**Kick-off: four-axis SCARA robot, 800 mm reach, 20 kg payload**

Our packaging and battery-line customers stack trays and cell modules that are too heavy for our small SCARA. They need a floor-mounted robot that picks, turns and stacks loads up to 20 kg. We plan 500 a year.

**Performance**
- Reach 800 mm, vertical working stroke 420 mm, payload 20 kg.
- Swing at least ±115° at the shoulder and ±130° at the elbow; tool rotation at least ±300°.
- At least 300°/s at the shoulder, 450°/s at the elbow, 1 m/s vertically and 1,000°/s at the tool. Each axis gets there within 0.5 s with 20 kg, arm stretched, and a load of 0.4 kg m² about the tool axis.
- Repeatability 0.03 mm in the plane.

**Fitting in**
- It stands on the customer's plinth, 200 mm above the conveyor: four M12 on a 200 mm square, and two 8 mm dowels midway along opposite sides.
- Guard roofs allow 1,150 mm above the plinth, spindle raised.
- Existing grippers clamp on a 25 mm h7 spindle end, 30 mm long.
- Grippers need four 6 mm air lines and at least 24 signal lines, available on the arm.
- Mass 47 kg at most, so that two people can place it.

**Safety and environment**
- Dry indoor factory air, IP20. ISO 10218-1 applies, including mechanical limits to travel.
- A power cut must not drop the load. An operator must be able to free the spindle by hand.
- The control cabinet (200 V motor outputs, 24 V) is a separate project.

**Money and means**
- Works cost 5,000 dollars without the cabinet.
- We have a general machine shop, sheet-metal work, painting and assembly. Around us are foundries for sand, gravity and pressure casting, forges, moulders of plastics and rubber, extruders, tube benders, welders and the usual drive and bearing dealers.

---

**What 20 kg at 800 mm asks of the joints**

The load and a spindle of about 1.7 kg put 21.7 × 9.81 × 0.8 = 170 N m of tilt on the shoulder. The arms add about 120, so it carries 290 N m at rest. I let the controller accelerate the lift at up to 24 m/s², which adds 21.7 × 24 × 0.8 = 417 N m. The shoulder's design case is therefore about 700 N m.

For swing, the stretched arm has about 21 kg m² about the shoulder (20 × 0.8² = 12.8 for the load, the rest estimated) and 5.6 about the elbow. Reaching 300°/s and 450°/s in 0.5 s takes 21 × 5.24 / 0.5 = 220 N m and 5.6 × 7.85 / 0.5 = 88 N m.

Planetary gearheads would be the cheap reducers, but 3 arcmin of backlash at the shoulder is 0.7 mm at the tool, against 0.03 mm allowed. I take strain wave sets, size 32, each on a 750 W servo motor of 2.39 N m. The shoulder gets 80 to 1: 140 N m rated and 390 peak. The elbow gets 50 to 1, for 80 and 220 N m; at 80 to 1 its motor would need 6,000 rpm for 450°/s.

For the tilt, two ordinary bearings 30 mm apart would each see 700 / 0.03 = 23 kN and make the joint taller. One crossed roller bearing, 80 x 120 x 16, bears 2,080 N m by itself.

The cost aim decides the next point. Both joints use one module, upright at the elbow and upside down at the shoulder, so housings, caps, clamps and flanges run at 1,000 a year. They are round, so they are turned: aluminium 6061 for the housing, C45 for the output flange, on which a seal runs. The price is weight, because the elbow carries more gear than it needs.

**A short pedestal and a straight inner arm**

The plinth lets the spindle pass below the foot. At its lowest, against the buffer, the tip is 69 mm under the foot's face. A column tall enough to avoid that with a 100 mm gripper would add 169 mm and put the raised spindle through the guard roof. So the column is 300 mm high, with the shoulder motor hanging inside it. It is a 6063 extrusion, 5.5 mm in the wall and 10 at the rear, between two milled 6061 plates. A casting would need cores and more machining to give the same plain tube.

The inner arm can also have one section all along: 157 wide, 93 high, 510 long, extruded with three cells. As a beam it is lightly loaded: even beside the 84 mm access hole over the flange, about 495 mm² of the top is left, which gives 700,000 / 83 / 495 = 17 MPa. The flange's rim bends the chord locally, perhaps to 70 MPa, which is an estimate to test. I therefore leave the 13 mm chord without a pocket and centre the flange on a 36 mm spigot inside the bolt circle. Eight M8 at 20 kN hold by friction: 8 × 20,000 × 0.15 × 0.0325 = 780 N m, twice the peak.

**Lifting and turning one spindle**

A separate screw beside a splined shaft needs a carriage and a second guide at the far end of the arm. I buy a 25 mm ball screw spline instead: one hollow shaft, a screw nut that lifts it and a spline nut that turns it. Its diameter also suits the grippers.

With 25 mm of lead, 1,250 mm/s means 3,000 rpm at the screw nut and 5,000 at the motor, through a 24 to 40 tooth belt. The load needs 213 × 0.025 / 2π = 0.85 N m at the nut. The 400 W motor gives 1.27 × 40 / 24 = 2.1 N m, and its spring brake holds 2.5. A button opens the brakes from the cabinet's 24 V, so the spindle can be moved by hand. For a power cut, each robot comes with a battery box, 24 V and 1 Ah, whose plug goes into the power socket in place of the cable. The two brakes take 2 × 7 / 24 = 0.58 A, so it holds them open for 1.7 hours. With the cable off, the drives can't slow a sinking load. The box's plug therefore joins the three phases of each spindle motor, which then brakes itself.

Turning 0.4 kg m² to 1,000°/s in 0.5 s takes 14 N m. A belt alone, at 1.6 to 1, would give about 5 N m from the same motor. A 10 to 1 planetary head before the belt makes it 48 N m at peak. That pulls the 32 mm belt with 48 / 0.0382 = 1,260 N, and its meshing teeth, of which twelve count, carry 1,690. When the spindle turns, the controller turns the screw nut with it to keep the height.

Both drives stand in an open tray, sand-cast in A356. A pressure-casting die would not pay at 500 a year, and sand gives the posts and seats in one piece. The walls taper from about 11 mm at the floor to 6 at the rim. Thick posts on an 8 mm floor feed badly, so the foundry sets chills under them. The ABS cover is injection-moulded, because the mould also forms its slot and windows; a thermoformed shell would need each cut out afterwards.

**Fourteen leads past two turning joints**

The bundle is 31 mm thick, and the motor shafts fill the centres of the joints. Hollow reducers would mean motors set aside on belts. I take the leads outside: up a cast bracket behind the column, through a swivel gland on the shoulder axis, over a bent 40 mm stainless tube, and down through a second gland on the elbow axis. The distance between those axes never changes, so the tube can be rigid. One gland grips it; in the other it floats 2.5 mm each way, which takes up casting and bending errors. The 277° of combined swing twists the leads over 1.2 m.

**Stops**

A post with a urethane ring meets steel pads at 132.8° of shoulder swing, just past the 132° the controller allows. At the elbow, screw heads meet urethane strips at 147°. The urethane takes a motor stall or the end of a braked run. A full-speed run with 20 kg brings ½ × 21 × 5.93² = 370 J, which lands on the steel, and the stop is then renewed. It isn't shown that the steel holds: the post has 2.3° to bend before the arm meets the bracket, so post and screws have to be worked out for that energy. The lift has a collar and a rubber buffer at each end.

**Assembly and service**

Each joint module is built on its own. The shoulder module goes into the top plate and both onto the column; then comes the inner arm, and then the outer arm with its drives and leads. Its cover, the bracket and the tube follow. The plates dowelled to the column use one reamed hole and one slot, so that scatter between the pins cannot jam them. The spindle goes in from above with its screw nut already on. Each drive is lowered into a slack belt, drawn back and tensioned by a cam, which a key turns from above.

With the elbow straight, the cover lifts off past the tube. The connector plate comes out 70 mm on its cable loops for the encoder cells. The weak point is the belts: replacing one means lifting out the spindle.

**Check against the brief**

The model doesn't yet include the changes called for below: it still has the shared joint module at the elbow, the pedestal and tray before lightening, and the bracket and spindle as first drawn, and it lacks the further stops. The battery box, a loose accessory, isn't modelled either.

- Reach 350 + 450 = 800 mm, stroke 430 − 2 × 5 = 420 mm: met.
- Payload 20 kg: met on the joint and lift sums above, but full-speed swings need the spindle raised. Fully lowered, it stands 477 mm out of its nut, and the swing's 20 × 5.93² × 0.8 = 563 N would bend it about 6 mm, and more with the load's centre below its tip. With the elbow swinging the same way at 9.6 rad/s, the pull reaches 20 × (5.93² × 0.35 + (5.93 + 9.6)² × 0.45) = 2,417 N. The controller therefore caps the speeds and accelerations of both joints together: the pull times the distance from the nut to the load's centre, which is entered with the tool, stays within 140 N m. That puts about 160 MPa on the spindle's 22.4 mm core, and the raised spindle at full speed, with 2,417 × 0.057 = 138 N m, is too near that cap to call. A load centred 100 mm below the raised tip may pull 140 / 0.157 = 892 N, which still lets either joint alone run at full speed. Fully lowered, with the centre at the tip, 140 / 0.477 = 293 N is left. Both joints together then run at √(293 / 2,417) = 35% of full speed, so low moves take longer. The nut's maker has yet to confirm the 140 N m; if it bears less, the speeds come down or the nut must be larger. The chord stress is to be tested.
- Swing ±132° and ±145°, tool ±360°: met for each axis alone. The controller bars poses that fold the outer arm into the bracket, and 115° with 130° the same way is one, so that pair is missed: the bracket cover's corner is 70.6 mm from the arm's centre line, the tray's side 74. The bracket's upright has to be narrower or nearer the column.
- Speeds 340, 550 and 1,125°/s and 1.25 m/s: met by the drive ratings, with 20 kg only while the spindle is raised for the swings. Fully lowered, 293 N lets the shoulder alone run at √(293 / 16) = 4.3 rad/s or 245°/s, and the elbow at √(293 / 9) = 5.7 rad/s or 327°/s: missed. Either the spindle gets thicker above its 25 mm end, or the buyer agrees to slower low moves; that answer isn't in yet.
- Full speed within 0.5 s: met only with the spindle raised, on estimated inertias, with 390, 220 and 48 N m against 220, 88 and 14. The lift has 1,300 N at peak against about 260.
- Repeatability: to be tested.
- Plinth holes and gripper shank: met, four 14 mm holes on 200 mm, two for 8 mm dowels, and 30 mm of 25 h7 below the collar.
- Height: met, 1,023 of 1,150 mm with the spindle against its upper buffer.
- Air and signals: met, four 6 mm lines and 30 poles for 24 signals.
- Mass: missed. Pedestal 17.1, tube 1.1, inner arm 12.1, outer arm 21.7 and spindle 1.7 make about 54 kg. A smaller elbow joint is the first place to save, though the joints then no longer share one module. The pedestal and the tray have to be lightened too, as 53.7 − 47 = 6.7 kg must go before release.
- IP20: met; the gap round the spindle is 10.5 mm, under the 12.5 mm probe.
- ISO 10218-1: not yet met. Shoulder, elbow and lift have mechanical stops, which need a crash test at full speed; the tool's rotation is limited only by the controller, and needs a stop unless the buyer exempts it. The standard also wants adjustable stops to be fittable at the shoulder; places for them have to be drawn.
- Load held without power: met, 2.5 N m of brake against 0.85. Spindle freed by hand: met from the cabinet's 24 V; in a power cut, not before the battery box is drawn.
- Cost: not costed. The shared joint module, the extrusions and the sand castings serve it, but a smaller elbow joint would end the sharing, so it has to be costed with that.

design.py (build123d, millimetres) builds the pieces and their assembly, and ends with product, the parts list, where each made piece names the folder of its shop programs. Its other words: bodies: what moves as one, the first standing still; joins: how the copies of a body hold; joints: a tree, each at 0 in the pose drawn; stops: copies that meet at the end of a range; loops: pins that close a linkage; couples: gears, screws, belts and cables; cables: drawn only; order: each copy with the way it comes from, and how far; show: about six seconds of the product at work; stands: false if it is held, hung or bolted down; mounted: what a wall, door or bench holds; carries: the load of its use; yearly: how many are made in a year; spec: the ratings, loads, sizes and flows of such a product; drives: what moves each axis; tools: tool points with their payload; unit: two parts of one bought reducer or screw. Part 1 of 4:

FILE: design.py
"""Four-axis SCARA robot: 800 mm reach, 420 mm stroke, 20 kg payload."""

import functools
import math

from build123d import *


def ring(count, circle, start=0):
    """Points evenly spaced on a bolt circle."""
    return [polar(circle / 2, start + 360 * k / count) for k in range(count)]


def polar(radius, angle):
    return radius * math.cos(math.radians(angle)), radius * math.sin(math.radians(angle))


def both_sides(*points):
    return [(x, side * y) for x, y in points for side in (1, -1)]


def belt_centres(drive):
    """Distance between the two pulleys in an endless belt."""
    straight = BELT_PITCH * (drive["belt"] - (drive["pinion"] + drive["teeth"]) / 2)
    step = BELT_PITCH * (drive["teeth"] - drive["pinion"]) / math.pi
    return round((straight + math.sqrt(straight**2 - 2 * step**2)) / 4, 1)


# Axes. Angles count from the arm stretched out away from the bracket.
ARM_1, ARM_2 = 350, 450
SHOULDER_POSE, ELBOW_POSE = -90, 90
SHOULDER_SWING, ELBOW_SWING, ROLL_SWING = 132, 145, 360
STROKE, OVERTRAVEL, LIFT_LEFT = 420, 5, 36.5  # working stroke, the way on to each buffer, and how far the quill can rise as it stands
LIFT_RANGE = [LIFT_LEFT - STROKE - 2 * OVERTRAVEL, LIFT_LEFT]
SHOULDER_RATIO, ELBOW_RATIO, GEARHEAD_RATIO = 80, 50, 10
PAYLOAD = 20

# Metric screws and pins
PITCH = {3: 0.5, 4: 0.7, 5: 0.8, 6: 1, 8: 1.25, 10: 1.5, 12: 1.75}
CLEAR = {3: 3.4, 4: 4.5, 5: 5.5, 6: 6.6, 8: 9, 10: 10.5, 12: 12.5}
COUNTERBORE = {4: 7.5, 5: 9, 6: 11, 8: 14}
HEAD = {3: 5.5, 4: 7, 5: 8.5, 6: 10, 8: 13, 10: 16, 12: 18}
HEX_KEY = {3: 2.5, 4: 3, 5: 4, 6: 5, 8: 6, 10: 8, 12: 10}
SUNK_HEAD = 2.24  # across a countersunk head, in thread diameters
DOWEL_D, DOWEL_L, DOWEL_DEPTH, DOWEL_SOCKET = 5, 12, 7, 5.5  # pressed to the floor of one hole, free in the other
LEAD_IN = 0.5
DIE_R = 1.5  # in the hollows of extrusions
SLIP = 0.02  # comes off the diameter of a pilot
DOWEL_SLOT_L, DOWEL_SLOT_W = DOWEL_D + 1, DOWEL_D + SLIP  # the second dowel of a pair stands in a slot that points at the first
ZERO_MARK_W, ZERO_MARK_DEPTH = 3.175, 4  # notches that line up in pairs at each hinge's zero

# Stock sheet and plate
SHEET, HEAVY_SHEET, WASHER_SHEET, PLATE, HEAVY_PLATE, STOP_T = 1.9, 2.66, 3.04, 4.76, 6.35, 9.53

# Foot plate
FOOT_L, FOOT_W, FOOT_T, FOOT_X, FOOT_CORNER = 260, 226, 20, 28, 10
FOOT_BOLT_SQUARE, FOOT_BOLT_D, FOOT_DOWEL_D = 200, 14, 8  # four M12 and two dowels in the stand
FOOT_BOLTS = both_sides(*[(FOOT_X + side * FOOT_BOLT_SQUARE / 2, FOOT_BOLT_SQUARE / 2) for side in (1, -1)])
FOOT_DOWELS = both_sides((FOOT_X, FOOT_BOLT_SQUARE / 2))
FOOT_EARTH, FOOT_EARTH_THREAD, EARTH_SPOT_D, EARTH_SPOT = (100, 64), 10, 14, 0.5  # a bare spot inside the column
FOOT_POCKET_L, FOOT_POCKET_W, FOOT_POCKET_R, FOOT_POCKET = 170, 120, 30, 12  # inside the column

# Column
COLUMN_FRONT, COLUMN_REAR, COLUMN_HALF, COLUMN_R, COLUMN_CORNER, COLUMN_H = -98, 136, 87, 105, 4, 300
COLUMN_BLEND = 15
COLUMN_WALL, COLUMN_BACK, COLUMN_RIB_R = 5.5, 10, 9  # with six ribs that take the screws
COLUMN_SCREWS = both_sides((-74, 57), (50, 75), (123, 74))
COLUMN_DOWELS = both_sides((63, 76))
COLUMN_THREAD, COLUMN_SINK = 19, 9
COLUMN_TOP = FOOT_T + COLUMN_H
WINDOW_W, WINDOW_LOW, WINDOW_HIGH, WINDOW_R = 124, 55, 250, 8  # service window, heights above the floor
BAY_W, BAY_H = 30, 50  # its bay for the user socket
DUCT_W, DUCT_LOW, DUCT_HIGH, DUCT_START = 60, 291, 331, 84  # cable way into the bracket

# Top plate
TOP_T = 18
TOP_BOSS_D, TOP_BOSS_H = 150, 20
BASE_TOP = COLUMN_TOP + TOP_T
PAD_L, PAD_H, PAD_X, PAD_SCREW_GAP, PAD_THREAD, PAD_PLAY = 38, 17, 87, 24, 10, 0.5  # each stop pad lies flush in a slot of the rim
PAD_SCREWS = [(side * PAD_SCREW_GAP / 2, 0) for side in (1, -1)]

# Connector plate at the rear; points are (y, height above the floor)
REAR_W, REAR_LOW, REAR_HIGH, REAR_CORNER, REAR_THREAD = 156, 45, 283, 4, 10
REAR_SCREWS = [(side * 71, z) for z in (60, 164, 268) for side in (1, -1)]
POWER_SOCKET = dict(at=(-28, 145), thread=32, nut=36, pins=ring(14, 23) + ring(7, 12) + [(0, 0)], key=90)
ENCODER_SOCKET = dict(at=(28, 145), thread=25, nut=30, pins=ring(11, 17) + ring(5, 8) + [(0, 0)], key=-90)  # smaller, so that the two cables can't be swapped
USER_SOCKET, USER_THREAD = (-47, 263), 20
REAR_FITTINGS, FITTING_THREAD = [(y, 195) for y in (-48, -26, 26, 48)], 14
EARTH_STUDS, STUD_D, STUD_L = [(y, 238) for y in (-12, 12, 36, -36)], 4, 12  # one for each earth wire
PANEL_HOLE_PLAY, NUT_T = 0.4, 4

# Circuit boards
BOARD_T, BOARD_HOLE, BOARD_CORNER = 1.6, 3.2, 2
BATTERY_L, BATTERY_W, BATTERY_Z, STANDOFF_H, STANDOFF_D = 90, 66, 92, 8, 4.2
BATTERY_HOLES = both_sides((-40, 28), (40, 28))
BATTERY_OUTLET, CELL_ROWS, CELL_PEG_D = (0, -26), (22, 3), 2.6
CELL_PEGS = [(side * 23.2, y - side * 6) for y in CELL_ROWS for side in (1, -1)]  # of the two AA cells' holders
BRAKE_BOARD_L, BRAKE_BOARD_W, BRAKE_BOARD_X = 70, 56, 290
BRAKE_BOARD_HOLES = [(-30, 0), (30, 0)]
BRAKE_BOARD_PLUGS = {"control": (-14, -21), "button": (16, -21), "roll": (-20, 21), "lift": (-4, 21), "lamp": (16, 21)}

# Bracket: a trough that follows its rim
BRACKET_NOSE, BRACKET_TOP, BRACKET_KNEE, BRACKET_REAR, BRACKET_SLOPE = -37, 608, 67, 199, 36
BRACKET_R1, BRACKET_R2, BRACKET_DEPTH, BRACKET_CHIN, BRACKET_EDGE = 67, 97, 59, 15, 4
BRACKET_RIM_W, BRACKET_BACK_W = 70, 40
BRACKET_WALL, TROUGH_RIM_W, TROUGH_BACK_W = 6, 46, 32
NUT_ROOM_D, NUT_ROOM_DEPTH = 56, 10  # for the gland's locknut
BRACKET_ELBOW = BRACKET_TOP - (BRACKET_REAR - BRACKET_KNEE) * math.tan(math.radians(BRACKET_SLOPE))
CORBEL_TIP, CORBEL_ROOT_W, CORBEL_TIP_W, CORBEL_LOW, CORBEL_LIP, CORBEL_HEEL, CORBEL_R = 209, 150, 82, 284, 311, 172, 25
CORBEL_BLEND = 3  # round its top, and into the upright
CORBEL_ROOM_W = DUCT_W
BRACKET_SCREWS = [(side * y, z) for y, z in ((43, 296), (37, 309)) for side in (1, -1)]  # (y, height), sunk in from the rear, clear of the flanks
BRACKET_DOWELS, BRACKET_GRIP = [(side * 58, 304) for side in (1, -1)], 15
STRAP_SCREW_Y, STRAP_THREAD = 28, 9
STRAP_TOP_SCREWS, STRAP_SLOPE_SCREW, STRAP_REAR_SCREWS = (-26, 36), 68, (445, 355)  # x; down the slope from the knee; heights
CAST_DRAFT = 1.5

# Conduit and its swivel glands
CONDUIT_D, CONDUIT_WALL, CONDUIT_SPRING = 40, 1.5, 758  # the arch springs from this height
GLAND_THREAD, GLAND_THREAD_L, GLAND_BORE, GLAND_SEAT = 40, 10, 33, 8  # M40 x 1.5
GLAND_AF, GLAND_HEX_H, GLAND_NECK_D, GLAND_NECK_H, GLAND_CAP_D, GLAND_H = 52, 15, 51, 24, 55, 51
GLAND_NUT_AF, GLAND_GRIP_Z, GLAND_MOUTH_R = 46, 37, 2.5  # two set screws in the bracket's gland grip the conduit
GLAND_WASHER_D, GLAND_WASHER_T, GLAND_SPOT_D = 53, 1, 56  # a serrated washer under each gland's nut bites a spot that is kept bare of powder
GLAND_STUDS, GLAND_LUG_TURNS = [(35, 0), (-24, -24)], (50, 60)  # earth studs on bare spots under the bracket cover and the gland plate
FLOAT, FLOAT_SEAT, CUSHION_D, CUSHION_LOW, CUSHION_H = 2.5, 30, 51, 34, 12  # the other end floats so far each way in a sponge ring

# Joint module of J1 and J2; z runs from the inner arm's face to the motor
HOUSING_D, HOUSING_PLAY, HOUSING_GAP = 142, 0.12, 1
HOUSING_SEAT, HOUSING_BODY_D, HOUSING_WAY_D, HOUSING_FLOOR = 32, 116, 118, 12
HOUSING_SCREWS, HOUSING_DOWEL, HOUSING_THREAD = ring(12, 130, 15), (65, 0), 15
ROLLER_D, ROLLER_OD, ROLLER_B, ROLLER_PITCH, ROLLER_SIZE, ROLLER_Z = 80, 120, 16, 99, 6.1, 9  # crossed roller bearing for 2080 N m of tilt
ROLLER_INNER_SCREWS, ROLLER_OUTER_SCREWS, ROLLER_THREAD = ring(8, 68), ring(12, 129), 11
ROLLER_TOP, HOUSING_FACE = ROLLER_Z + ROLLER_B, ROLLER_Z - 1
INNER_SHOULDER_D, OUTER_SHOULDER_D, NIP = 88, 110, 0.5  # the clamp stands off by the nip, 0.3 with the narrowest ring and the deepest seat, so that it always presses the inner ring
CAP_NIP = 0.08  # the cap is picked by its spigot's height to stand 0.05 to 0.1 off the housing; tightened, it presses the outer ring and its rim seats
CLAMP_LOW, CLAMP_TOP = ROLLER_TOP - 6, ROLLER_TOP + 3
OUTPUT_SEAL, MOTOR_SEAL, SEAL_ROOM = (55, 72, 8), (25, 40, 7), 0.3  # shaft, bore, width
OUTPUT_SEAL_TOP = CLAMP_TOP + 1 + OUTPUT_SEAL[2] + SEAL_ROOM
GEAR_OD, GEAR_W, GEAR_L, GEAR_PD, GEAR_SEAT, GEAR_PILOT = 110, 14, 44, 81.28, 64, 5  # size 32 strain wave set
GEAR_BOSS_D, GEAR_BOSS_T, GEAR_BOSS_BORE, GEAR_HUB_D, GEAR_HUB_H = 52, 6.8, 26, 31.4, 6.2
GEAR_SCREWS, GEAR_THREAD = ring(12, 100), 13
FLEX_SCREWS, FLEX_SCREW, FLEX_THREAD = ring(8, 40), 8, 12
GEAR_LONG_SCREWS = GEAR_SCREWS[::3]  # these four also hold the motor flange
GEAR_SHORT_SCREWS = [p for p in GEAR_SCREWS if p not in GEAR_LONG_SCREWS]
GEAR_TOP = GEAR_SEAT + GEAR_W
FLEX_FACE = GEAR_TOP + GEAR_HUB_H - GEAR_L
CUP_ROOM_D, CUP_LIP_D, CUP_FLOOR = 83, 62, 39
O_RING_D, O_RING_CORD, O_RING_STEP_D, O_RING_STEP = 85, 1.5, 88.2, 1.15
OUTPUT_SPIGOT_D, OUTPUT_SPIGOT = 36, 5  # centres the inner arm inside the bolt circle, so that the chord is whole at the flange's rim
OUTPUT_RECESS_D, OUTPUT_RECESS, OUTPUT_SINK, OUTPUT_PILOT = 30, 25, 7.5, 4
ARM_SCREWS, ARM_SCREW, OUTPUT_DOWEL = ring(8, 65, 22.5), 8, (23.5, 0)  # eight M8 on a steel ring carry 780 N m by friction
MOTOR_FACE, MOTOR_ROOM_D, MOTOR_ROOM_TOP, MOTOR_LIP_D, MOTOR_THREAD, FLANGE_SINK = 100, 80, 86, 30, 14, 6
FLEX_WASHER_D, FLEX_WASHER_BORE, SHAFT_WASHER_D, ARM_WASHER_D, ARM_WASHER_BORE = 56, 24, 28, 82, 48
M6_WASHER = (12, 6.4, 1.6)

# AC servo motors with standard 80 and 60 mm flanges, ordered with a step on the shaft; z runs from the flange face to the encoder
BIG = dict(side=80, flange=8, pilot=70, circle=90, screw=6, stator=92, brake=92, length=115, shaft=19, reach=35, collar=25, step=15.8, key=(6, 14))
SMALL = dict(side=60, flange=6, pilot=50, circle=70, screw=5, stator=72, brake=100, length=124, shaft=14, reach=30, collar=17, step=9.35, key=(5, 12))
PILOT_H, SHAFT_THREAD, PLUG_NECK_D, PLUG_NOSE_L, PLUG_L, PLUG_H = 3, 16, 10, 5, 20, 12
PLUG_NOSES = {"power": (11, 11), "brake": (13, 5), "encoder": (9.5, 9.5)}  # round, oblong and square: none goes into another's socket
BIG_SCREWS, SMALL_SCREWS = ring(4, BIG["circle"], 45), ring(4, SMALL["circle"], 45)
BIG_SOCKETS = {"power": (72, 90), "encoder": (103, -90)}  # along, the way the lead leaves
SMALL_SOCKETS = {"power": (58, -90), "brake": (86, 90), "encoder": (112, -90)}
GEARHEAD = dict(length=60, body=58, shaft=16, reach=35, collar=20, step=7.35)  # planetary, 60 mm flanges, plain shaft
LOCK_BUSH_D, LOCK_BUSH_L, LOCK_BUSH_SCREWS = 32, 17, ring(4, 24)  # keyless bush in the roll pinion

# Inner arm
ARM_BOTTOM, ARM_H, ARM_W, ARM_EDGE_W, ARM_END, ARM_CORNER = 344, 93, 157, 149, 80, 2
ARM_CHORD, ARM_SKIN, ARM_SIDE, ARM_CELL_W, ARM_WEB, ARM_RIB_R = 13, 6, 4, 92, 3.5, 6.5  # three cells
ARM_ACCESS_D = 84
ARM_TOP = ARM_BOTTOM + ARM_H
ELBOW_STOPS, SPARE_HOLES = both_sides((221, 20.5)), both_sides((235, 58))
SHOULDER_STOP, SHOULDER_STOP_SCREW, ELBOW_STOP_SCREW = (141, 0), 12, 10  # the shoulder's is a post with a urethane ring under the arm
STOP_POST_D, STOP_POST_L, STOP_FOOT_D, STOP_FOOT_T, STOP_RING_D, STOP_RING_H = 20, 23, 40, 5, 33, 18
STOP_SPIGOT_D, STOP_SPIGOT = 24, 12  # takes the post's shear into the arm
STOP_BAR_L, STOP_BAR_W, STOP_BAR_CORNER = 84, 26, 2  # in the middle cell, the nut of each stop's screws
ARM_SKIM = 0.5  # the extrusion's stock on top and underside
END_T, END_INSET, END_NOTCH_R, END_SINK, END_THREAD = 10, 1, 6.5, 5.5, 14
END_SCREWS = both_sides((-68.5, 37.5), (68.5, 37.5))
LID_L, LID_W, LID_T, LID_CORNER, LID_DOME_D, LID_DOME_H, LID_EAR_T, LID_NOTCH_R = 140, 136, 5, 3, 124, 6, 2, 6
LID_SPIGOT_D, LID_SPIGOT = ARM_ACCESS_D - 0.4, 2
LID_SCREWS = both_sides((-62, 58), (62, 58))

# Belt drives, AT5
BELT_PITCH, BELT_LAND, BELT_BACK, BELT_TOOTH = 5, 0.6, 0.9, (3.6, 2.5, 1.2)  # tooth: root, tip, height
PINION_FLANGE_T, BELT_PLAY, GROOVE_ROOM = 1.5, 0.5, 0.1  # a groove is so much deeper than a tooth
LIFT = dict(teeth=40, pinion=24, flange=42, hub=2, belt=138, width=16, z=65, guide=68, guide_t=2, spigot=34)
ROLL = dict(teeth=48, pinion=30, flange=51, belt=175, width=32, z=37, guide=82, guide_t=2.5, spigot=56)  # twelve teeth in mesh carry 1690 N, and the peak pulls 1260
LIFT_X, ROLL_X = ARM_2 - belt_centres(LIFT), ARM_2 - belt_centres(ROLL)
PULLEY_BORE, PULLEY_SPIGOT, ROLL_WEB, PINION_HUB_D = 28, 1.5, 7, 28
GUIDE_FLARE, GUIDE_SCREWS, GUIDE_THREAD = 10, ring(6, 65, 30), 9  # the guide is the flange under each of the quill's pulleys, which carries the belt's edge
TAKE_UP = 6.5  # without its cam and screws a drive slides so far forward; the roll belt passes its pinion's flange at 5.3 and the lift belt at 5.7
MOTOR_PLATE_L, MOTOR_PLATE_W, MOTOR_PLATE_CORNER, SLOT_TRAVEL = 60, 124, 4, 6
MOTOR_PLATE_SCREWS = both_sides((-18, 55), (18, 55))
CAM_D, CAM_THROW, CAM_SET, CAM_LIFT, CAM_BOSS_D, CAM_H = 20, 2.5, 1, 0.5, 12, 12  # eccentrics that push the plates back; they stand so far past their middle
CAM_STEM_D, CAM_STEM, CAM_PLAY, CAM_THREAD = 8, 8, 0.05, 19.5  # each drops into a reamed hole, and a screw through it locks it
CAM_KEY, CAM_SOCKET, CAM_SCREW_SEAT = 6, 6, 2.5  # a hex key turns it from above
CAM_X = (MOTOR_PLATE_L + CAM_D) / 2 + CAM_SET

# Outer arm tray; x runs from the elbow to the quill, z from the tray's underside
TRAY_BOTTOM, TRAY_H, TRAY_REAR_R, TRAY_NOSE_R, TRAY_DRAFT, TRAY_EDGE = 450, 78, 89, 65, 3, 1.5
TRAY_FLOOR, ROOM_REAR_R, ROOM_NOSE_R, ROOM_END, THROAT_W, CAST_R = 8, 79, 55, 416, 84, 5.5
TRAY_GAP = TRAY_BOTTOM - ARM_TOP
ELBOW_SEAT = HOUSING_SEAT - TRAY_GAP
ELBOW_BOSS_R, ELBOW_BOSS_H, SPOT_D = 80, 33, 14
NOSE_BORE, SPLINE_SEAT, ROLL_SEAT, ROLL_BOSS_H, ROLL_SEAT_W = 88, 10, 56, 59, 128
BOSS_D, POST_D, CAM_PAD_D, PLATE_THREAD, SMALL_THREAD = 16, 14, 24, 15, 10
CAM_POST_W = 20  # the roll cam's post is oblong, stiff and out of the pinion's way
STOP_L, STOP_W, STOP_X, STOP_CORNER = 140, 78, 165, 6
STOP_FLANK, STOP_TIP_W, STOP_HOLE_D, STOP_HOLE_X = 58, 30, 26, -12
STOP_SCREWS, STOP_BOSS_D, STOP_BOSS_H = both_sides((-52, 13), (15, 13)), 18, 12
STOP_STRIP_L, STOP_STRIP_W, STOP_STRIP_T, STOP_STRIP_R, STOP_STRIP_PROUD = 36, 18, 10, 3, 6  # urethane, let into both flanks where the stop screws land
STOP_STRIPS = both_sides((-42, STOP_W / 2 + STOP_STRIP_PROUD - STOP_STRIP_W / 2))

# Ball screw spline
QUILL_D, QUILL_BORE, QUILL_L, QUILL_TIP, LEAD, STARTS = 25, 15, 661, 325, 25, 2
QUILL_TURNS, TRACK_D, TRACK_DEPTH = 21, 4, 1.3
SPLINES, SPLINE_D, SPLINE_DEPTH = 4, 2.4, 0.7
TOOL_FLAT_L, TOOL_FLAT_DEPTH = 24, 1  # the tool clamps on 25 h7
NUT_D, NUT_L, NUT_BODY_D, NUT_BODY_L, NUT_FLANGE_D, NUT_FLANGE_T, NUT_THREAD = 52, 71, 66, 19, 86, 7, 13
NUT_SCREWS, PULLEY_SCREWS, NOSE_SCREWS = ring(6, 75, 30), ring(6, 44), ring(4, 44, 45)
SPLINE_NUT_Z, SCREW_NUT_Z, SCREW_NUT_L = -36, 64, 55  # lower ends, and the shorter nut's length
BUFFER_CAP_D, BUFFER_CAP_BORE, BUFFER_CAP_H, BUFFER_CAP_FLANGE, BUFFER_CAP_ROOF = 62, 54, 21, 3, 5  # stands still over the screw nut
TOP_THREAD, TOP_PITCH = 22, 1.5  # the top collar is screwed against a shoulder of the quill
NUT_HOUSING_D, NUT_HOUSING_SPIGOT, SPIGOT_BORE, SPIGOT_END = 103, 3, 76, -13  # the spigot is open toward the lift belt
LOW_HEAD_H, LOW_HEAD_SINK = 3.5, 4  # the spline nut's screws are sunk in its flange, under the roll pulley
NUT_HOUSING_SCREWS, NUT_HOUSING_THREAD = both_sides(*[polar(48, angle) for angle in (21, 63, 105)]), 13
COLLAR_D, COLLAR_H, COLLAR_SLIT, COLLAR_SEAT, COLLAR_Z, COLLAR_TURN = 38, 12, 1.5, 6, 30, -110
COLLAR_SCREW_YS = (15.5, 14.5)  # in the stop collar and the top collar
BUFFER_D, BUFFER_BORE, BUFFER_T = 40, 27, 5
NOSE_D, NOSE_H, NOSE_FLOOR = 58, 19, 5

# Under-cover; the origin is on the quill
POD_R, POD_TAIL, POD_TAIL_W, POD_H, POD_CORNER, POD_DRAFT = 44, 132, 62, 16, 10, 3
KEEL_R, KEEL_TAIL, KEEL_TAIL_W, KEEL_H, KEEL_KNEE, KEEL_EDGE = 36, 120, 54, 27, 70, 3.5
POD_WALL, POD_HOLE, WELL_D = 2.5, 60, 9
POD_SCREWS = both_sides((-102, 13), (-52, 13))

# Cover; z runs from the tray's rim
COVER_REAR_R, COVER_NOSE_R, COVER_DRAFT, COVER_WALL, COVER_H = 82, 56.5, 2, 3, 182
CROWN_REAR_R, CROWN_NOSE_R, CROWN_KNEE, CROWN_SLOPE, CROWN_EDGE, LEDGE_EDGE = 79.5, 50.5, 115, 17.8, 5, 4
CROWN_FALL = math.tan(math.radians(CROWN_SLOPE))
CROWN_LINE = [(-100, COVER_H), (CROWN_KNEE, COVER_H), (465, COVER_H - (465 - CROWN_KNEE) * CROWN_FALL), (520, 43)]
LEDGE_LINE = [(-100, 150), (124, 150), (400, 81), (520, 41)]
CROWN_R, LEDGE_R = 60, 250
NECK_D, NECK_BORE, NECK_TOP, NECK_FOOT, NECK_BLEND = 53, 46, 110, 45, 4
CHANNEL_W, CHANNEL_BACK, CHANNEL_R, CHANNEL_DRAFT = 22, 5, 6, 1.5
COVER_SCREWS = [(*polar(75.5, 116), 116), (391, 53.5, 87)]  # x, y and the way its channel opens; mirrored
GLAND_PLATE_L, GLAND_PLATE_W, GLAND_PLATE_X, GLAND_PLATE_R, GLAND_PLATE_TOP, GLAND_PLATE_GAP = 110, 72, 19, 10, 183, 1
LAMP_X, LAMP_D, LAMP_H, LAMP_THREAD = 55, 26, 17, 16
STAND_X, STAND_L, STAND_Y, STAND_FOOT_Y, STAND_LIP_Y, STAND_T, STAND_R = 48, 40, 55, 74, 21, HEAVY_SHEET, 3
STAND_FOOT_SCREWS = [(-12, 68), (12, 68)]
STAND_TOP_SCREWS = [(-12, 29), (12, 29)]
CLINCH_D, CLINCH_SHANK_D, CLINCH_H, CLINCH_SHANK = 7.9, 5.4, 2, 0.9  # M4 nuts under the stand's lips
STAND_H = GLAND_PLATE_TOP - PLATE
# A third leg closes a slot in the cover's rear; with the elbow straight, the cover lifts off past the conduit
REAR_STRIP_W, REAR_STRIP_Y, REAR_STRIP_FOOT_Y, REAR_STRIP_LIP_Y, REAR_STRIP_R, SLOT_DRAFT = 42, 67, 82, 45, 2, 1
REAR_STRIP_FOOT_SCREWS, REAR_STRIP_TOP_SCREWS = [(0, 77)], [(-11, 54), (11, 54)]

# Cable ties at both ends of the length in which the harness twists
TIE_W, TIE_T, TIE_HEAD_L, TIE_HEAD_H, TIE_EYE, TIE_EYE_T = 4.8, 1.3, 8, 5.6, 5.3, 1.9
TRUNK_D, TRUNK_Z, TIE_POST_D, TIE_POST_H = 31, 268, 10, 10
TIE_POST = (TRUNK_D / 2 + TIE_HEAD_H + TIE_EYE, TRUNK_Z)  # in the column's rear wall
BRANCH_D, BRANCH_X, BRANCH_Z, TIE_SLOT, TIE_BRIDGE = 36, 12, 140, (6, 3), 10
BRANCH_Y = STAND_Y - BRANCH_D / 2
TIE_SLOTS = [(side * BRANCH_X, BRANCH_Z + way * (TIE_BRIDGE + TIE_SLOT[1]) / 2) for side in (1, -1) for way in (1, -1)]

# User panel in the cover's slope; x runs down the slope
PANEL_X, PANEL_WINDOW_L, PANEL_WINDOW_W, PANEL_L, PANEL_W, PANEL_CORNER = 261, 112, 60, 140, 70, 3
PANEL_T, PANEL_SCREWS = WASHER_SHEET, both_sides((-64, 28), (64, 28))
PANEL_SOCKETS, D_SUB_SCREW_GAP, D_SUB_CUTOUT = both_sides((-31, 14)), 33.3, (28, 11)  # D-sub, shell size A
JACK_AF, JACK_H, JACK_THREAD = 4.75, 5, 5
PANEL_FITTINGS = both_sides((3, 13), (26, 13))
PANEL_BUTTON, BUTTON_THREAD = (46, 0), 12
PANEL_KNEE, PANEL_LEG_W, PANEL_BEND_R, PANEL_POST, PANEL_TOE = 79, 36, 3, (349, 0), 8  # its leg stands on the tray, so the cover carries no lead

UP = (Align.CENTER, Align.CENTER, Align.MIN)
DOWN = (Align.CENTER, Align.CENTER, Align.MAX)
FLIP = Rot(180, 0, 0)


# Features that many pieces share. Holes go down the z axis of the current locations.
def on_top(points, z):
    return [Pos(x, y, z) for x, y in points]


def from_below(points, z):
    return [Pos(x, y, z) * FLIP for x, y in points]


def on_rear(points, x, floor=0):
    """Places on an upright face that looks along +x, from (y, height) points."""
    return [Pos(x, y, z - floor) * Rot(0, 90, 0) for y, z in points]


def bore(d, depth):
    Cylinder(d / 2, depth, align=DOWN, mode=Mode.SUBTRACT)


def tapped(size, depth):
    bore(size, depth)
    bore(size - PITCH[size], depth + 3 * PITCH[size])


def reamed(depth, d=DOWEL_D):
    bore(d, depth)
    bore(d - 0.2, depth + 0.6)


def dowel_slot(place):
    with BuildSketch(Plane(place)) as slot:
        SlotOverall(DOWEL_SLOT_L, DOWEL_SLOT_W, rotation=90)
    return slot.sketch


def dowel_sockets(hole, slot):
    """For two dowels in line along y: a reamed hole places the piece, and a slot keeps it from turning."""
    with Locations(hole):
        reamed(DOWEL_SOCKET)
    extrude(dowel_slot(slot), -DOWEL_SOCKET, mode=Mode.SUBTRACT)


def counterbored(size, sink, through):
    bore(COUNTERBORE[size], sink)
    bore(CLEAR[size], through)


def countersunk(size, through):
    mouth = SUNK_HEAD * size / 2
    Cone(size / 2, mouth, mouth - size / 2, align=DOWN, mode=Mode.SUBTRACT)
    bore(CLEAR[size], through)


def zero_marks(places):
    """Notches in an edge; at each place z points out of the face and y into the piece."""
    for place in places:
        with BuildSketch(Plane(place)) as notch:
            SlotOverall(2 * ZERO_MARK_DEPTH, ZERO_MARK_W, rotation=90)
        extrude(notch.sketch, -ZERO_MARK_DEPTH, mode=Mode.SUBTRACT)


def broken(corners):
    """A closed profile of (r, z) or (r, z, chamfer) corners, with the chamfers cut."""
    points = []
    for k, (r, z, *size) in enumerate(corners):
        for other in (corners[k - 1], corners[(k + 1) % len(corners)]) if size else ():
            share = size[0] / math.dist((r, z), other[:2])
            points.append((r + (other[0] - r) * share, z + (other[1] - z) * share))
        if not size:
            points.append((r, z))
    return points


def half_section(corners):
    with BuildSketch(Plane.XZ) as section:
        with BuildLine():
            Polyline(*broken(corners), close=True)
        make_face()
    return section.sketch


def stadium(rear, nose):
    """Plan of the outer arm: round about the elbow and about the quill."""
    lean = 90 - math.degrees(math.asin((rear - nose) / ARM_2))
    (x0, y0), (x1, y1) = polar(rear, lean), polar(nose, lean)
    with BuildSketch() as plan:
        with BuildLine():
            Line((x0, -y0), (ARM_2 + x1, -y1))
            ThreePointArc((ARM_2 + x1, -y1), (ARM_2 + nose, 0), (ARM_2 + x1, y1))
            Line((ARM_2 + x1, y1), (x0, y0))
            ThreePointArc((x0, y0), (-rear, 0), (x0, -y0))
        make_face()
    return plan.sketch


def rise(height, angle):
    return height * math.tan(math.radians(angle))


# Pedestal
def foot_plan():
    with BuildSketch() as plan:
        with Locations((FOOT_X, 0)):
            Rectangle(FOOT_L, FOOT_W)
        chamfer(plan.vertices(), FOOT_CORNER)
    return plan.sketch


def foot_pocket():
    with BuildSketch(Plane.XY.offset(FOOT_T)) as pocket:
        with Locations((FOOT_X, 0)):
            RectangleRounded(FOOT_POCKET_L, FOOT_POCKET_W, FOOT_POCKET_R)
    return pocket.sketch


def make_foot_plate():
    with BuildPart() as plate:
        extrude(foot_plan(), FOOT_T)
        chamfer(plate.edges().group_by(Axis.Z)[-1], LEAD_IN)
        extrude(foot_pocket(), -FOOT_POCKET, mode=Mode.SUBTRACT)
        with Locations(*on_top(FOOT_BOLTS, FOOT_T)):
            bore(FOOT_BOLT_D, FOOT_T)
        with Locations(*on_top(FOOT_DOWELS, FOOT_T)):
            bore(FOOT_DOWEL_D, FOOT_T)
        dowel_sockets(*on_top(COLUMN_DOWELS, FOOT_T))
        with Locations(*from_below(COLUMN_SCREWS, 0)):
            counterbored(8, COLUMN_SINK, FOOT_T)
        with Locations((*FOOT_EARTH, FOOT_T)):
            bore(EARTH_SPOT_D, EARTH_SPOT)
            tapped(4, FOOT_EARTH_THREAD)
    return plate.part


def column_plan(inset=0, back=0):
    with BuildSketch() as plan:
        Circle(COLUMN_R - inset)
        Rectangle(COLUMN_REAR, 2 * COLUMN_R, align=(Align.MIN, Align.CENTER))
        with Locations((COLUMN_FRONT + inset, 0)):
            Rectangle(COLUMN_REAR - COLUMN_FRONT - inset - back, 2 * (COLUMN_HALF - inset), align=(Align.MIN, Align.CENTER), mode=Mode.INTERSECT)
        fillet(plan.vertices().filter_by(lambda v: v.X < -COLUMN_BLEND), COLUMN_BLEND - inset)
        fillet(plan.vertices().group_by(Axis.X)[-1], COLUMN_CORNER)
    return plan.sketch


def column_section():
    with BuildSketch() as room:
        add(column_plan(COLUMN_WALL, COLUMN_BACK))
        with Locations(*COLUMN_SCREWS[:4], *COLUMN_DOWELS):
            Circle(COLUMN_RIB_R, mode=Mode.SUBTRACT)
        with Locations(*COLUMN_SCREWS[4:]):
            RectangleRounded(2 * COLUMN_RIB_R, 2 * COLUMN_RIB_R, COLUMN_CORNER / 2, mode=Mode.SUBTRACT)
        for grow in (-DIE_R, DIE_R):
            offset(amount=grow)
    with BuildSketch() as section:
        add(column_plan())
        add(room.sketch, mode=Mode.SUBTRACT)
    return section.sketch


def column_opening(y, low, width, height):
    with BuildSketch(Plane.YZ.offset(COLUMN_REAR)) as opening:
        with Locations((y, low - FOOT_T)):
            RectangleRounded(width, height, WINDOW_R, align=(Align.CENTER, Align.MIN))
    return opening.sketch


COLUMN_OPENINGS = {"service window": (0, WINDOW_LOW, WINDOW_W, WINDOW_HIGH - WINDOW_LOW), "socket bay": (USER_SOCKET[0], USER_SOCKET[1] + BAY_W / 2 - BAY_H, BAY_W, BAY_H),
                   "cable way": (0, DUCT_LOW, DUCT_W, DUCT_W)}


def make_column():
    with BuildPart() as column:
        extrude(column_section(), COLUMN_H)
        for opening in COLUMN_OPENINGS.values():
            extrude(column_opening(*opening), -COLUMN_BACK, mode=Mode.SUBTRACT)
        with Locations(*on_top(COLUMN_SCREWS, COLUMN_H), *from_below(COLUMN_SCREWS, 0)):
            tapped(8, COLUMN_THREAD)
        with Locations(*on_top(COLUMN_DOWELS, COLUMN_H), *from_below(COLUMN_DOWELS, 0), *on_rear(BRACKET_DOWELS, COLUMN_REAR, FOOT_T)):
            reamed(DOWEL_DEPTH)
        with Locations(*on_rear(REAR_SCREWS, COLUMN_REAR, FOOT_T)):
            tapped(4, REAR_THREAD)
        with Locations(*on_rear(BRACKET_SCREWS, COLUMN_REAR, FOOT_T)):
            bore(6, COLUMN_BACK)
        with Locations(*on_rear([TIE_POST], COLUMN_REAR, FOOT_T)):
            bore(5, COLUMN_BACK)
    return column.part


PAD_PLACES = [Pos(PAD_X, side * (COLUMN_HALF - PLATE), TOP_T / 2) * Rot(-90 * side, 0, 0) for side in (1, -1)]
SHOULDER_SEAT = ARM_BOTTOM - HOUSING_SEAT - COLUMN_TOP
TOP_MARKS = [Rot(0, 0, turn) * Pos(0, -COLUMN_HALF, TOP_T) for turn in (0, 180)]


def duct_plan():
    """The cable way under the top plate"""
    with BuildSketch() as plan:
        with Locations((DUCT_START, 0)):
            RectangleRounded(COLUMN_REAR - DUCT_START + 2 * WINDOW_R, DUCT_W, WINDOW_R, align=(Align.MIN, Align.CENTER))
    return plan.sketch


def make_top_plate():
    with BuildPart() as plate:
        extrude(column_plan(), TOP_T)
        Cylinder(TOP_BOSS_D / 2, TOP_BOSS_H, align=DOWN)
        with Locations((0, 0, TOP_T)):
            bore(HOUSING_D, TOP_T - SHOULDER_SEAT)
            bore(HOUSING_WAY_D, TOP_T + TOP_BOSS_H)
        top = plate.faces().sort_by(Axis.Z)[-1]
        chamfer(top.inner_wires()[0].edges(), LEAD_IN)
        with Locations(*on_top(HOUSING_SCREWS, SHOULDER_SEAT)):
            bore(CLEAR[6], HOUSING_FLOOR)
        with Locations(*on_top([HOUSING_DOWEL], SHOULDER_SEAT)):
            reamed(DOWEL_SOCKET)
        with Locations(*on_top(COLUMN_SCREWS, TOP_T)):
            counterbored(8, COLUMN_SINK, TOP_T)
        dowel_sockets(*from_below(COLUMN_DOWELS, 0))
        extrude(duct_plan(), DUCT_HIGH - COLUMN_TOP, mode=Mode.SUBTRACT)
        zero_marks(TOP_MARKS)
        with Locations(*PAD_PLACES):
            Box(PAD_L + PAD_PLAY, TOP_T, PLATE, align=UP, mode=Mode.SUBTRACT)
            with Locations(*PAD_SCREWS):
                tapped(4, PAD_THREAD)
    return plate.part


def make_stop_pad():
    with BuildPart() as pad:
        with BuildSketch():
            RectangleRounded(PAD_L, PAD_H, 1)
        extrude(amount=PLATE)
        with Locations(*on_top(PAD_SCREWS, PLATE)):
            countersunk(4, PLATE)
    return pad.part


STANDOFFS = [(y, BATTERY_Z + z) for y, z in BATTERY_HOLES]


def make_connector_plate():
    with BuildPart() as plate:
        with BuildSketch():
            with Locations((0, REAR_LOW)):
                RectangleRounded(REAR_W, REAR_HIGH - REAR_LOW, REAR_CORNER, align=(Align.CENTER, Align.MIN))
            for points, d in ((REAR_SCREWS, CLEAR[4]), (EARTH_STUDS, STUD_D), (STANDOFFS, STANDOFF_D), ([USER_SOCKET], USER_THREAD + PANEL_HOLE_PLAY), (REAR_FITTINGS, FITTING_THREAD + PANEL_HOLE_PLAY),
                              *[([socket["at"]], socket["thread"] + PANEL_HOLE_PLAY) for socket in (POWER_SOCKET, ENCODER_SOCKET)]):
                with Locations(*points):
                    Circle(d / 2, mode=Mode.SUBTRACT)
        extrude(amount=SHEET)
    return plate.part


def bare_board(length, width, holes, pegs=()):
    with BuildPart() as board:
        with BuildSketch():
            RectangleRounded(length, width, BOARD_CORNER)
            for point in [*holes, *pegs]:
                with Locations(point):
                    Circle((BOARD_HOLE if point in holes else CELL_PEG_D) / 2, mode=Mode.SUBTRACT)
        extrude(amount=BOARD_T)
    return board.part


def make_battery_board():
    return bare_board(BATTERY_L, BATTERY_W, BATTERY_HOLES, CELL_PEGS)


def make_brake_board():
    return bare_board(BRAKE_BOARD_L, BRAKE_BOARD_W, BRAKE_BOARD_HOLES)


# Bracket and conduit; the origin is on the shoulder axis, at the floor
def along_rim(corners, start, end, radius=0):
    """Sweeps a half outline of (y, height over the rim) corners along the bracket's rim, from x = start down to the height end."""
    with BuildPart() as body:
        with BuildLine(Plane.XZ) as rim:
            FilletPolyline((start, BRACKET_TOP), (BRACKET_KNEE, BRACKET_TOP), (BRACKET_REAR, BRACKET_ELBOW), (BRACKET_REAR, end), radius=(BRACKET_R1, BRACKET_R2))
        with BuildSketch(Plane.YZ.offset(start)) as section:
            outline = corners + [(-y, z) for y, z in reversed(corners) if y]
            Polygon(*[(y, BRACKET_TOP + z) for y, z in outline], align=None)
            if radius:
                fillet([v for v in section.vertices() if abs(v.X) > 1 and v.Y < BRACKET_TOP - 1], radius)
        sweep(path=rim.line)
    return body.part


def chin(inset):
    """What lies behind the sloping front of the bracket's head."""
    draft = rise(BRACKET_RIM_W, CAST_DRAFT)
    lean = BRACKET_CHIN / BRACKET_DEPTH
    with BuildPart() as block:
        for z in (BRACKET_TOP + BRACKET_DEPTH, BRACKET_TOP - 2 * BRACKET_DEPTH):
            x = BRACKET_NOSE + inset + (BRACKET_TOP - z) * lean
            with BuildSketch(Plane.XY.offset(z)):
                Polygon((x, 0), (x + draft, -BRACKET_RIM_W), (2 * BRACKET_REAR, -BRACKET_RIM_W), (2 * BRACKET_REAR, BRACKET_RIM_W), (x + draft, BRACKET_RIM_W), align=None)
        loft(ruled=True)
        with Locations((BRACKET_REAR, 0, 0)):
            Box(BRACKET_REAR, 2 * BRACKET_RIM_W, BRACKET_TOP - 2 * BRACKET_DEPTH, align=UP)
    return block.part


def corbel_side(inset, root):
    with BuildSketch() as side:
        Polygon((root, CORBEL_LOW + inset), (CORBEL_HEEL - inset / 3, CORBEL_LOW + inset), (CORBEL_TIP - inset, CORBEL_LIP + inset / 2),
                (CORBEL_TIP - inset, BASE_TOP - inset), (root, BASE_TOP - inset), align=None)
        fillet(side.vertices().group_by(Axis.X)[-1].sort_by(Axis.Y)[0], CORBEL_R - inset)
    return side.sketch


def bracket_body(stock=0):
    """The outside as cast, with stock on the face that meets the column."""
    back = rise(BRACKET_BACK_W / 2, CAST_DRAFT)
    with BuildPart() as corbel:
        extrude(Plane.XZ * corbel_side(0, COLUMN_REAR - 2 * BRACKET_WALL if not stock else COLUMN_REAR - stock), CORBEL_ROOT_W / 2, taper=CAST_DRAFT)
        mirror(about=Plane.XZ)
        with BuildSketch():
            Polygon(*[(x, side * w / 2) for side, way in ((-1, 1), (1, -1)) for x, w in
                      [(COLUMN_REAR - stock, CORBEL_ROOT_W - 2), (COLUMN_REAR + BRACKET_EDGE, CORBEL_ROOT_W - 2), (CORBEL_TIP + 1, CORBEL_TIP_W)][::way]], align=None)
        extrude(amount=BRACKET_TOP, mode=Mode.INTERSECT)
    with BuildPart() as body:
        add(along_rim([(0, -BRACKET_DEPTH), (BRACKET_BACK_W / 2, back - BRACKET_DEPTH), (BRACKET_RIM_W / 2, 0)], BRACKET_NOSE - BRACKET_WALL, BASE_TOP - BRACKET_WALL, BRACKET_EDGE))
        add(chin(0), mode=Mode.INTERSECT)
        front = [edge for edge in body.edges() if max(v.X for v in edge.vertices()) < 0 and abs(edge.center().Y) > 1 and edge.center().Z < BRACKET_TOP - 1]
        fillet(front, BRACKET_EDGE - 1)
        add(corbel.part)
        shelf = [edge for edge in body.edges() if all(abs(v.Z - BASE_TOP) < CORBEL_BLEND for v in edge.vertices()) and abs(edge.center().Y) > 1]
        fillet([edge for edge in shelf if COLUMN_REAR - stock + 1 < edge.center().X < BRACKET_REAR - 1], CORBEL_BLEND)
    return body.part


def bracket_room(beyond=1):
    """The cored cable way, which ends level with the rim and runs out past the foot"""
    floor = BRACKET_WALL - BRACKET_DEPTH
    with BuildPart() as room:
        add(along_rim([(0, floor), (TROUGH_BACK_W / 2, floor + rise(TROUGH_BACK_W / 2, CAST_DRAFT)), (TROUGH_RIM_W / 2, 0)], BRACKET_NOSE, DUCT_HIGH - BRACKET_WALL, BRACKET_EDGE))
        add(chin(BRACKET_WALL), mode=Mode.INTERSECT)
        with Locations((0, 0, BRACKET_TOP)):
            Cylinder(NUT_ROOM_D / 2, NUT_ROOM_DEPTH, align=DOWN)
        with BuildPart() as hollow:
            extrude(Plane.XZ * corbel_side(BASE_TOP - DUCT_HIGH, COLUMN_REAR - beyond), CORBEL_ROOM_W / 2, both=True)
            fillet([edge for edge in hollow.edges() if edge.center().X > COLUMN_REAR and (abs(edge.center().Y) > 1 or edge.center().Z > DUCT_HIGH - 1)], BRACKET_EDGE)
    return room.part

STRAP_SPOTS = [
    *[Pos(x, 0, BRACKET_TOP) for x in STRAP_TOP_SCREWS],
    Pos(BRACKET_KNEE, 0, BRACKET_TOP) * Rot(0, BRACKET_SLOPE, 0) * Pos(STRAP_SLOPE_SCREW, 0, 0),
    *on_rear([(0, z) for z in STRAP_REAR_SCREWS], BRACKET_REAR),
]
STRAP_SCREWS = [spot * Pos(0, side * STRAP_SCREW_Y, 0) for spot in STRAP_SPOTS for side in (1, -1)]


def make_bracket():
    with BuildPart() as bracket:
        add(bracket_body())
        add(bracket_room(), mode=Mode.SUBTRACT)
        with Locations(*STRAP_SCREWS):
            tapped(4, STRAP_THREAD)
        with Locations(*on_rear(BRACKET_SCREWS, CORBEL_TIP)):
            counterbored(6, CORBEL_TIP - COLUMN_REAR - BRACKET_GRIP, CORBEL_TIP - COLUMN_REAR)
        dowel_sockets(*[spot * FLIP for spot in on_rear(BRACKET_DOWELS, COLUMN_REAR)])
    return bracket.part


STRAP_END = BASE_TOP + 1


def make_bracket_cover():
    with BuildPart() as strap:
        add(along_rim([(BRACKET_RIM_W / 2, 0), (BRACKET_RIM_W / 2, HEAVY_SHEET)], BRACKET_NOSE, STRAP_END))
        with Locations(*[spot * FLIP for spot in STRAP_SCREWS]):
            bore(CLEAR[4], HEAVY_SHEET)
        with Locations(*from_below([(0, 0)], BRACKET_TOP)):
            bore(GLAND_THREAD + PANEL_HOLE_PLAY, HEAVY_SHEET)
        with Locations(*from_below(GLAND_STUDS[:1], BRACKET_TOP)):
            bore(STUD_D, HEAVY_SHEET)
    return strap.part


GLAND_LOW = BRACKET_TOP + HEAVY_SHEET
GLAND_HIGH = TRAY_BOTTOM + TRAY_H + GLAND_PLATE_TOP
CONDUIT_LEGS = [CONDUIT_SPRING - GLAND_LOW - GLAND_SEAT, CONDUIT_SPRING - GLAND_HIGH - FLOAT_SEAT]


def make_conduit():
    with BuildPart() as tube:
        with BuildLine(Plane.XZ) as arch:
            Line((0, -CONDUIT_LEGS[0]), (0, 0))
            ThreePointArc((0, 0), (ARM_1 / 2, ARM_1 / 2), (ARM_1, 0))
            Line((ARM_1, 0), (ARM_1, -CONDUIT_LEGS[1]))
        with BuildSketch(Plane.XY.offset(-CONDUIT_LEGS[0])):
            Circle(CONDUIT_D / 2)
            Circle(CONDUIT_D / 2 - CONDUIT_WALL, mode=Mode.SUBTRACT)
        sweep(path=arch.line)
    return tube.part


# Joint module
HOUSING_R = (HOUSING_D - HOUSING_PLAY) / 2
HOUSING_SECTION = [
    (ROLLER_OD / 2, HOUSING_FACE, LEAD_IN), (HOUSING_R, HOUSING_FACE), (HOUSING_R, HOUSING_SEAT, 1), (HOUSING_BODY_D / 2, HOUSING_SEAT),
    (HOUSING_BODY_D / 2, GEAR_SEAT + GEAR_PILOT, LEAD_IN), (GEAR_OD / 2, GEAR_SEAT + GEAR_PILOT, LEAD_IN), (GEAR_OD / 2, GEAR_SEAT), (O_RING_STEP_D / 2, GEAR_SEAT),
    (O_RING_STEP_D / 2, GEAR_SEAT - O_RING_STEP), (CUP_ROOM_D / 2, GEAR_SEAT - O_RING_STEP), (CUP_ROOM_D / 2, CUP_FLOOR), (CUP_LIP_D / 2, CUP_FLOOR),
    (CUP_LIP_D / 2, OUTPUT_SEAL_TOP), (OUTPUT_SEAL[1] / 2, OUTPUT_SEAL_TOP), (OUTPUT_SEAL[1] / 2, CLAMP_TOP + 1, LEAD_IN), (INNER_SHOULDER_D / 2 + 2, CLAMP_TOP + 1),
    (INNER_SHOULDER_D / 2 + 2, ROLLER_TOP + 1), (OUTER_SHOULDER_D / 2, ROLLER_TOP + 1), (OUTER_SHOULDER_D / 2, ROLLER_TOP), (ROLLER_OD / 2, ROLLER_TOP),
]


def make_gear_housing():
    with BuildPart() as housing:
        revolve(half_section(HOUSING_SECTION), Axis.Z)
        with Locations(*from_below(ROLLER_OUTER_SCREWS, HOUSING_FACE)):
            tapped(5, ROLLER_THREAD)
        with Locations(*on_top(GEAR_SCREWS, GEAR_SEAT)):
            tapped(5, GEAR_THREAD)
        with Locations(*on_top(HOUSING_SCREWS, HOUSING_SEAT)):
            tapped(6, HOUSING_THREAD)
        with Locations(*on_top([HOUSING_DOWEL], HOUSING_SEAT)):
            reamed(DOWEL_DEPTH)
    return housing.part


BEARING_CAP_SECTION = [
    (OUTER_SHOULDER_D / 2, HOUSING_GAP, LEAD_IN), (HOUSING_R, HOUSING_GAP, LEAD_IN), (HOUSING_R, HOUSING_FACE - CAP_NIP), (ROLLER_OD / 2 - 2 * SLIP, HOUSING_FACE - CAP_NIP),
    (ROLLER_OD / 2 - 2 * SLIP, ROLLER_Z, SEAL_ROOM), (OUTER_SHOULDER_D / 2, ROLLER_Z),
]


def make_bearing_cap():
    with BuildPart() as cap:
        revolve(half_section(BEARING_CAP_SECTION), Axis.Z)
        with Locations(*from_below(ROLLER_OUTER_SCREWS, HOUSING_GAP)):
            countersunk(5, HOUSING_FACE - HOUSING_GAP)
    return cap.part


CLAMP_BORE = OUTPUT_SEAL[0] + 1
CLAMP_SECTION = [
    (CLAMP_BORE / 2, CLAMP_LOW, LEAD_IN), (ROLLER_D / 2 - 2 * SLIP, CLAMP_LOW, LEAD_IN), (ROLLER_D / 2 - 2 * SLIP, ROLLER_TOP), (INNER_SHOULDER_D / 2, ROLLER_TOP),
    (INNER_SHOULDER_D / 2, CLAMP_TOP, LEAD_IN), (CLAMP_BORE / 2, CLAMP_TOP),
]


def make_bearing_clamp():
    with BuildPart() as clamp:
        revolve(half_section(CLAMP_SECTION), Axis.Z)
        with Locations(*on_top(ROLLER_INNER_SCREWS, CLAMP_TOP)):
            bore(5, CLAMP_TOP - CLAMP_LOW)
    return clamp.part


OUTPUT_STEP = CLAMP_LOW - NIP
OUTPUT_SECTION = [
    (0, OUTPUT_RECESS - OUTPUT_SPIGOT), (OUTPUT_RECESS_D / 2, OUTPUT_RECESS - OUTPUT_SPIGOT), (OUTPUT_RECESS_D / 2, -OUTPUT_SPIGOT, LEAD_IN), ((OUTPUT_SPIGOT_D - SLIP) / 2, -OUTPUT_SPIGOT, LEAD_IN),
    ((OUTPUT_SPIGOT_D - SLIP) / 2, 0), (INNER_SHOULDER_D / 2, 0, LEAD_IN), (INNER_SHOULDER_D / 2, ROLLER_Z), (ROLLER_D / 2, ROLLER_Z),
    (ROLLER_D / 2, OUTPUT_STEP, LEAD_IN), (OUTPUT_SEAL[0] / 2, OUTPUT_STEP),
    (OUTPUT_SEAL[0] / 2, FLEX_FACE - 3), (GEAR_BOSS_D / 2, FLEX_FACE), ((GEAR_BOSS_BORE - SLIP) / 2, FLEX_FACE),
    ((GEAR_BOSS_BORE - SLIP) / 2, FLEX_FACE + OUTPUT_PILOT, LEAD_IN), (0, FLEX_FACE + OUTPUT_PILOT),
]


def make_output_flange():
    with BuildPart() as flange:
        revolve(half_section(OUTPUT_SECTION), Axis.Z)
        with Locations(*from_below(ROLLER_INNER_SCREWS, 0)):
            counterbored(5, OUTPUT_SINK, OUTPUT_STEP)
        with Locations(*from_below(ARM_SCREWS, 0)):
            bore(ARM_SCREW, OUTPUT_STEP)
        with Locations(*from_below([OUTPUT_DOWEL], 0)):
            reamed(DOWEL_DEPTH)
        with Locations(*on_top(FLEX_SCREWS, FLEX_FACE)):
            tapped(FLEX_SCREW, FLEX_THREAD)
    return flange.part


MOTOR_SEAL_TOP = MOTOR_ROOM_TOP + MOTOR_SEAL[2] + SEAL_ROOM
MOTOR_FLANGE_SECTION = [
    (GEAR_OD / 2, GEAR_TOP - GEAR_PILOT, LEAD_IN), (HOUSING_BODY_D / 2, GEAR_TOP - GEAR_PILOT, LEAD_IN), (HOUSING_BODY_D / 2, MOTOR_FACE, LEAD_IN), (BIG["pilot"] / 2, MOTOR_FACE, LEAD_IN),
    (BIG["pilot"] / 2, MOTOR_FACE - PILOT_H - LEAD_IN), (MOTOR_LIP_D / 2, MOTOR_FACE - PILOT_H - LEAD_IN), (MOTOR_LIP_D / 2, MOTOR_SEAL_TOP), (MOTOR_SEAL[1] / 2, MOTOR_SEAL_TOP),
    (MOTOR_SEAL[1] / 2, MOTOR_ROOM_TOP, SEAL_ROOM), (MOTOR_ROOM_D / 2, MOTOR_ROOM_TOP), (MOTOR_ROOM_D / 2, GEAR_TOP + O_RING_STEP), (O_RING_STEP_D / 2, GEAR_TOP + O_RING_STEP),
    (O_RING_STEP_D / 2, GEAR_TOP), (GEAR_OD / 2, GEAR_TOP),
]


def make_motor_flange():
    with BuildPart() as flange:
        revolve(half_section(MOTOR_FLANGE_SECTION), Axis.Z)
        with Locations(*on_top(GEAR_LONG_SCREWS, MOTOR_FACE)):
            counterbored(5, FLANGE_SINK, MOTOR_FACE - GEAR_TOP)
        with Locations(*from_below(GEAR_SHORT_SCREWS, GEAR_TOP)):  # room for the heads on the circular spline
            bore(COUNTERBORE[5], FLANGE_SINK)
        with Locations(*on_top(BIG_SCREWS, MOTOR_FACE)):
            tapped(6, MOTOR_THREAD)
    return flange.part


def disc(outside, inside, thickness, holes=(), screw=None):
    with BuildPart() as washer:
        with BuildSketch():
            Circle(outside / 2)
            Circle(inside / 2, mode=Mode.SUBTRACT)
            for point in holes:
                with Locations(point):
                    Circle(CLEAR[screw] / 2, mode=Mode.SUBTRACT)
        extrude(amount=thickness)
    return washer.part


def make_flexspline_washer():
    return disc(FLEX_WASHER_D, FLEX_WASHER_BORE, WASHER_SHEET, FLEX_SCREWS, FLEX_SCREW)


def make_arm_washer():
    return disc(ARM_WASHER_D, ARM_WASHER_BORE, WASHER_SHEET, ARM_SCREWS, ARM_SCREW)


def make_shaft_washer():
    return disc(SHAFT_WASHER_D, CLEAR[5], WASHER_SHEET)


# Inner arm; x runs from the shoulder to the elbow, z from its underside
def arm_outline(inset=0):
    edge, belly, top = ARM_EDGE_W / 2 - inset, ARM_W / 2 - inset, ARM_H / 2 - inset
    with BuildSketch() as outline:
        with BuildLine():
            Line((-edge, -top), (edge, -top))
            ThreePointArc((edge, -top), (belly, 0), (edge, top))
            Line((edge, top), (-edge, top))
            ThreePointArc((-edge, top), (-belly, 0), (-edge, -top))
        make_face()
        fillet(outline.vertices(), ARM_CORNER)
    return outline.sketch


def arm_section():
    with BuildSketch() as cells:
        add(arm_outline(ARM_SIDE))
        Rectangle(ARM_W, ARM_H - 2 * ARM_SKIN, mode=Mode.INTERSECT)
        Rectangle(ARM_CELL_W + 2 * ARM_WEB, ARM_H, mode=Mode.SUBTRACT)
        with Locations(*END_SCREWS):
            Circle(ARM_RIB_R, mode=Mode.SUBTRACT)
        for grow in (-DIE_R, DIE_R):
            offset(amount=grow)
        RectangleRounded(ARM_CELL_W, ARM_H - 2 * ARM_CHORD, ARM_WEB)
    with BuildSketch() as section:
        add(arm_outline())
        add(cells.sketch, mode=Mode.SUBTRACT)
    return section.sketch


ARM_SEATS = [FLIP, Pos(ARM_1, 0, ARM_H)]  # z points out of the arm
LID_PLACES = [Pos(0, 0, ARM_H), Pos(ARM_1, 0, 0) * FLIP]
END_PLACES = [Pos(x, 0, ARM_H / 2) * Rot(0, way, 90) for x, way in ((-ARM_END, -90), (ARM_1 + ARM_END, 90))]
ARM_MARKS = [Pos(0, -ARM_EDGE_W / 2, 0) * Rot(0, 180, 0), Pos(ARM_1, -ARM_EDGE_W / 2, ARM_H)]
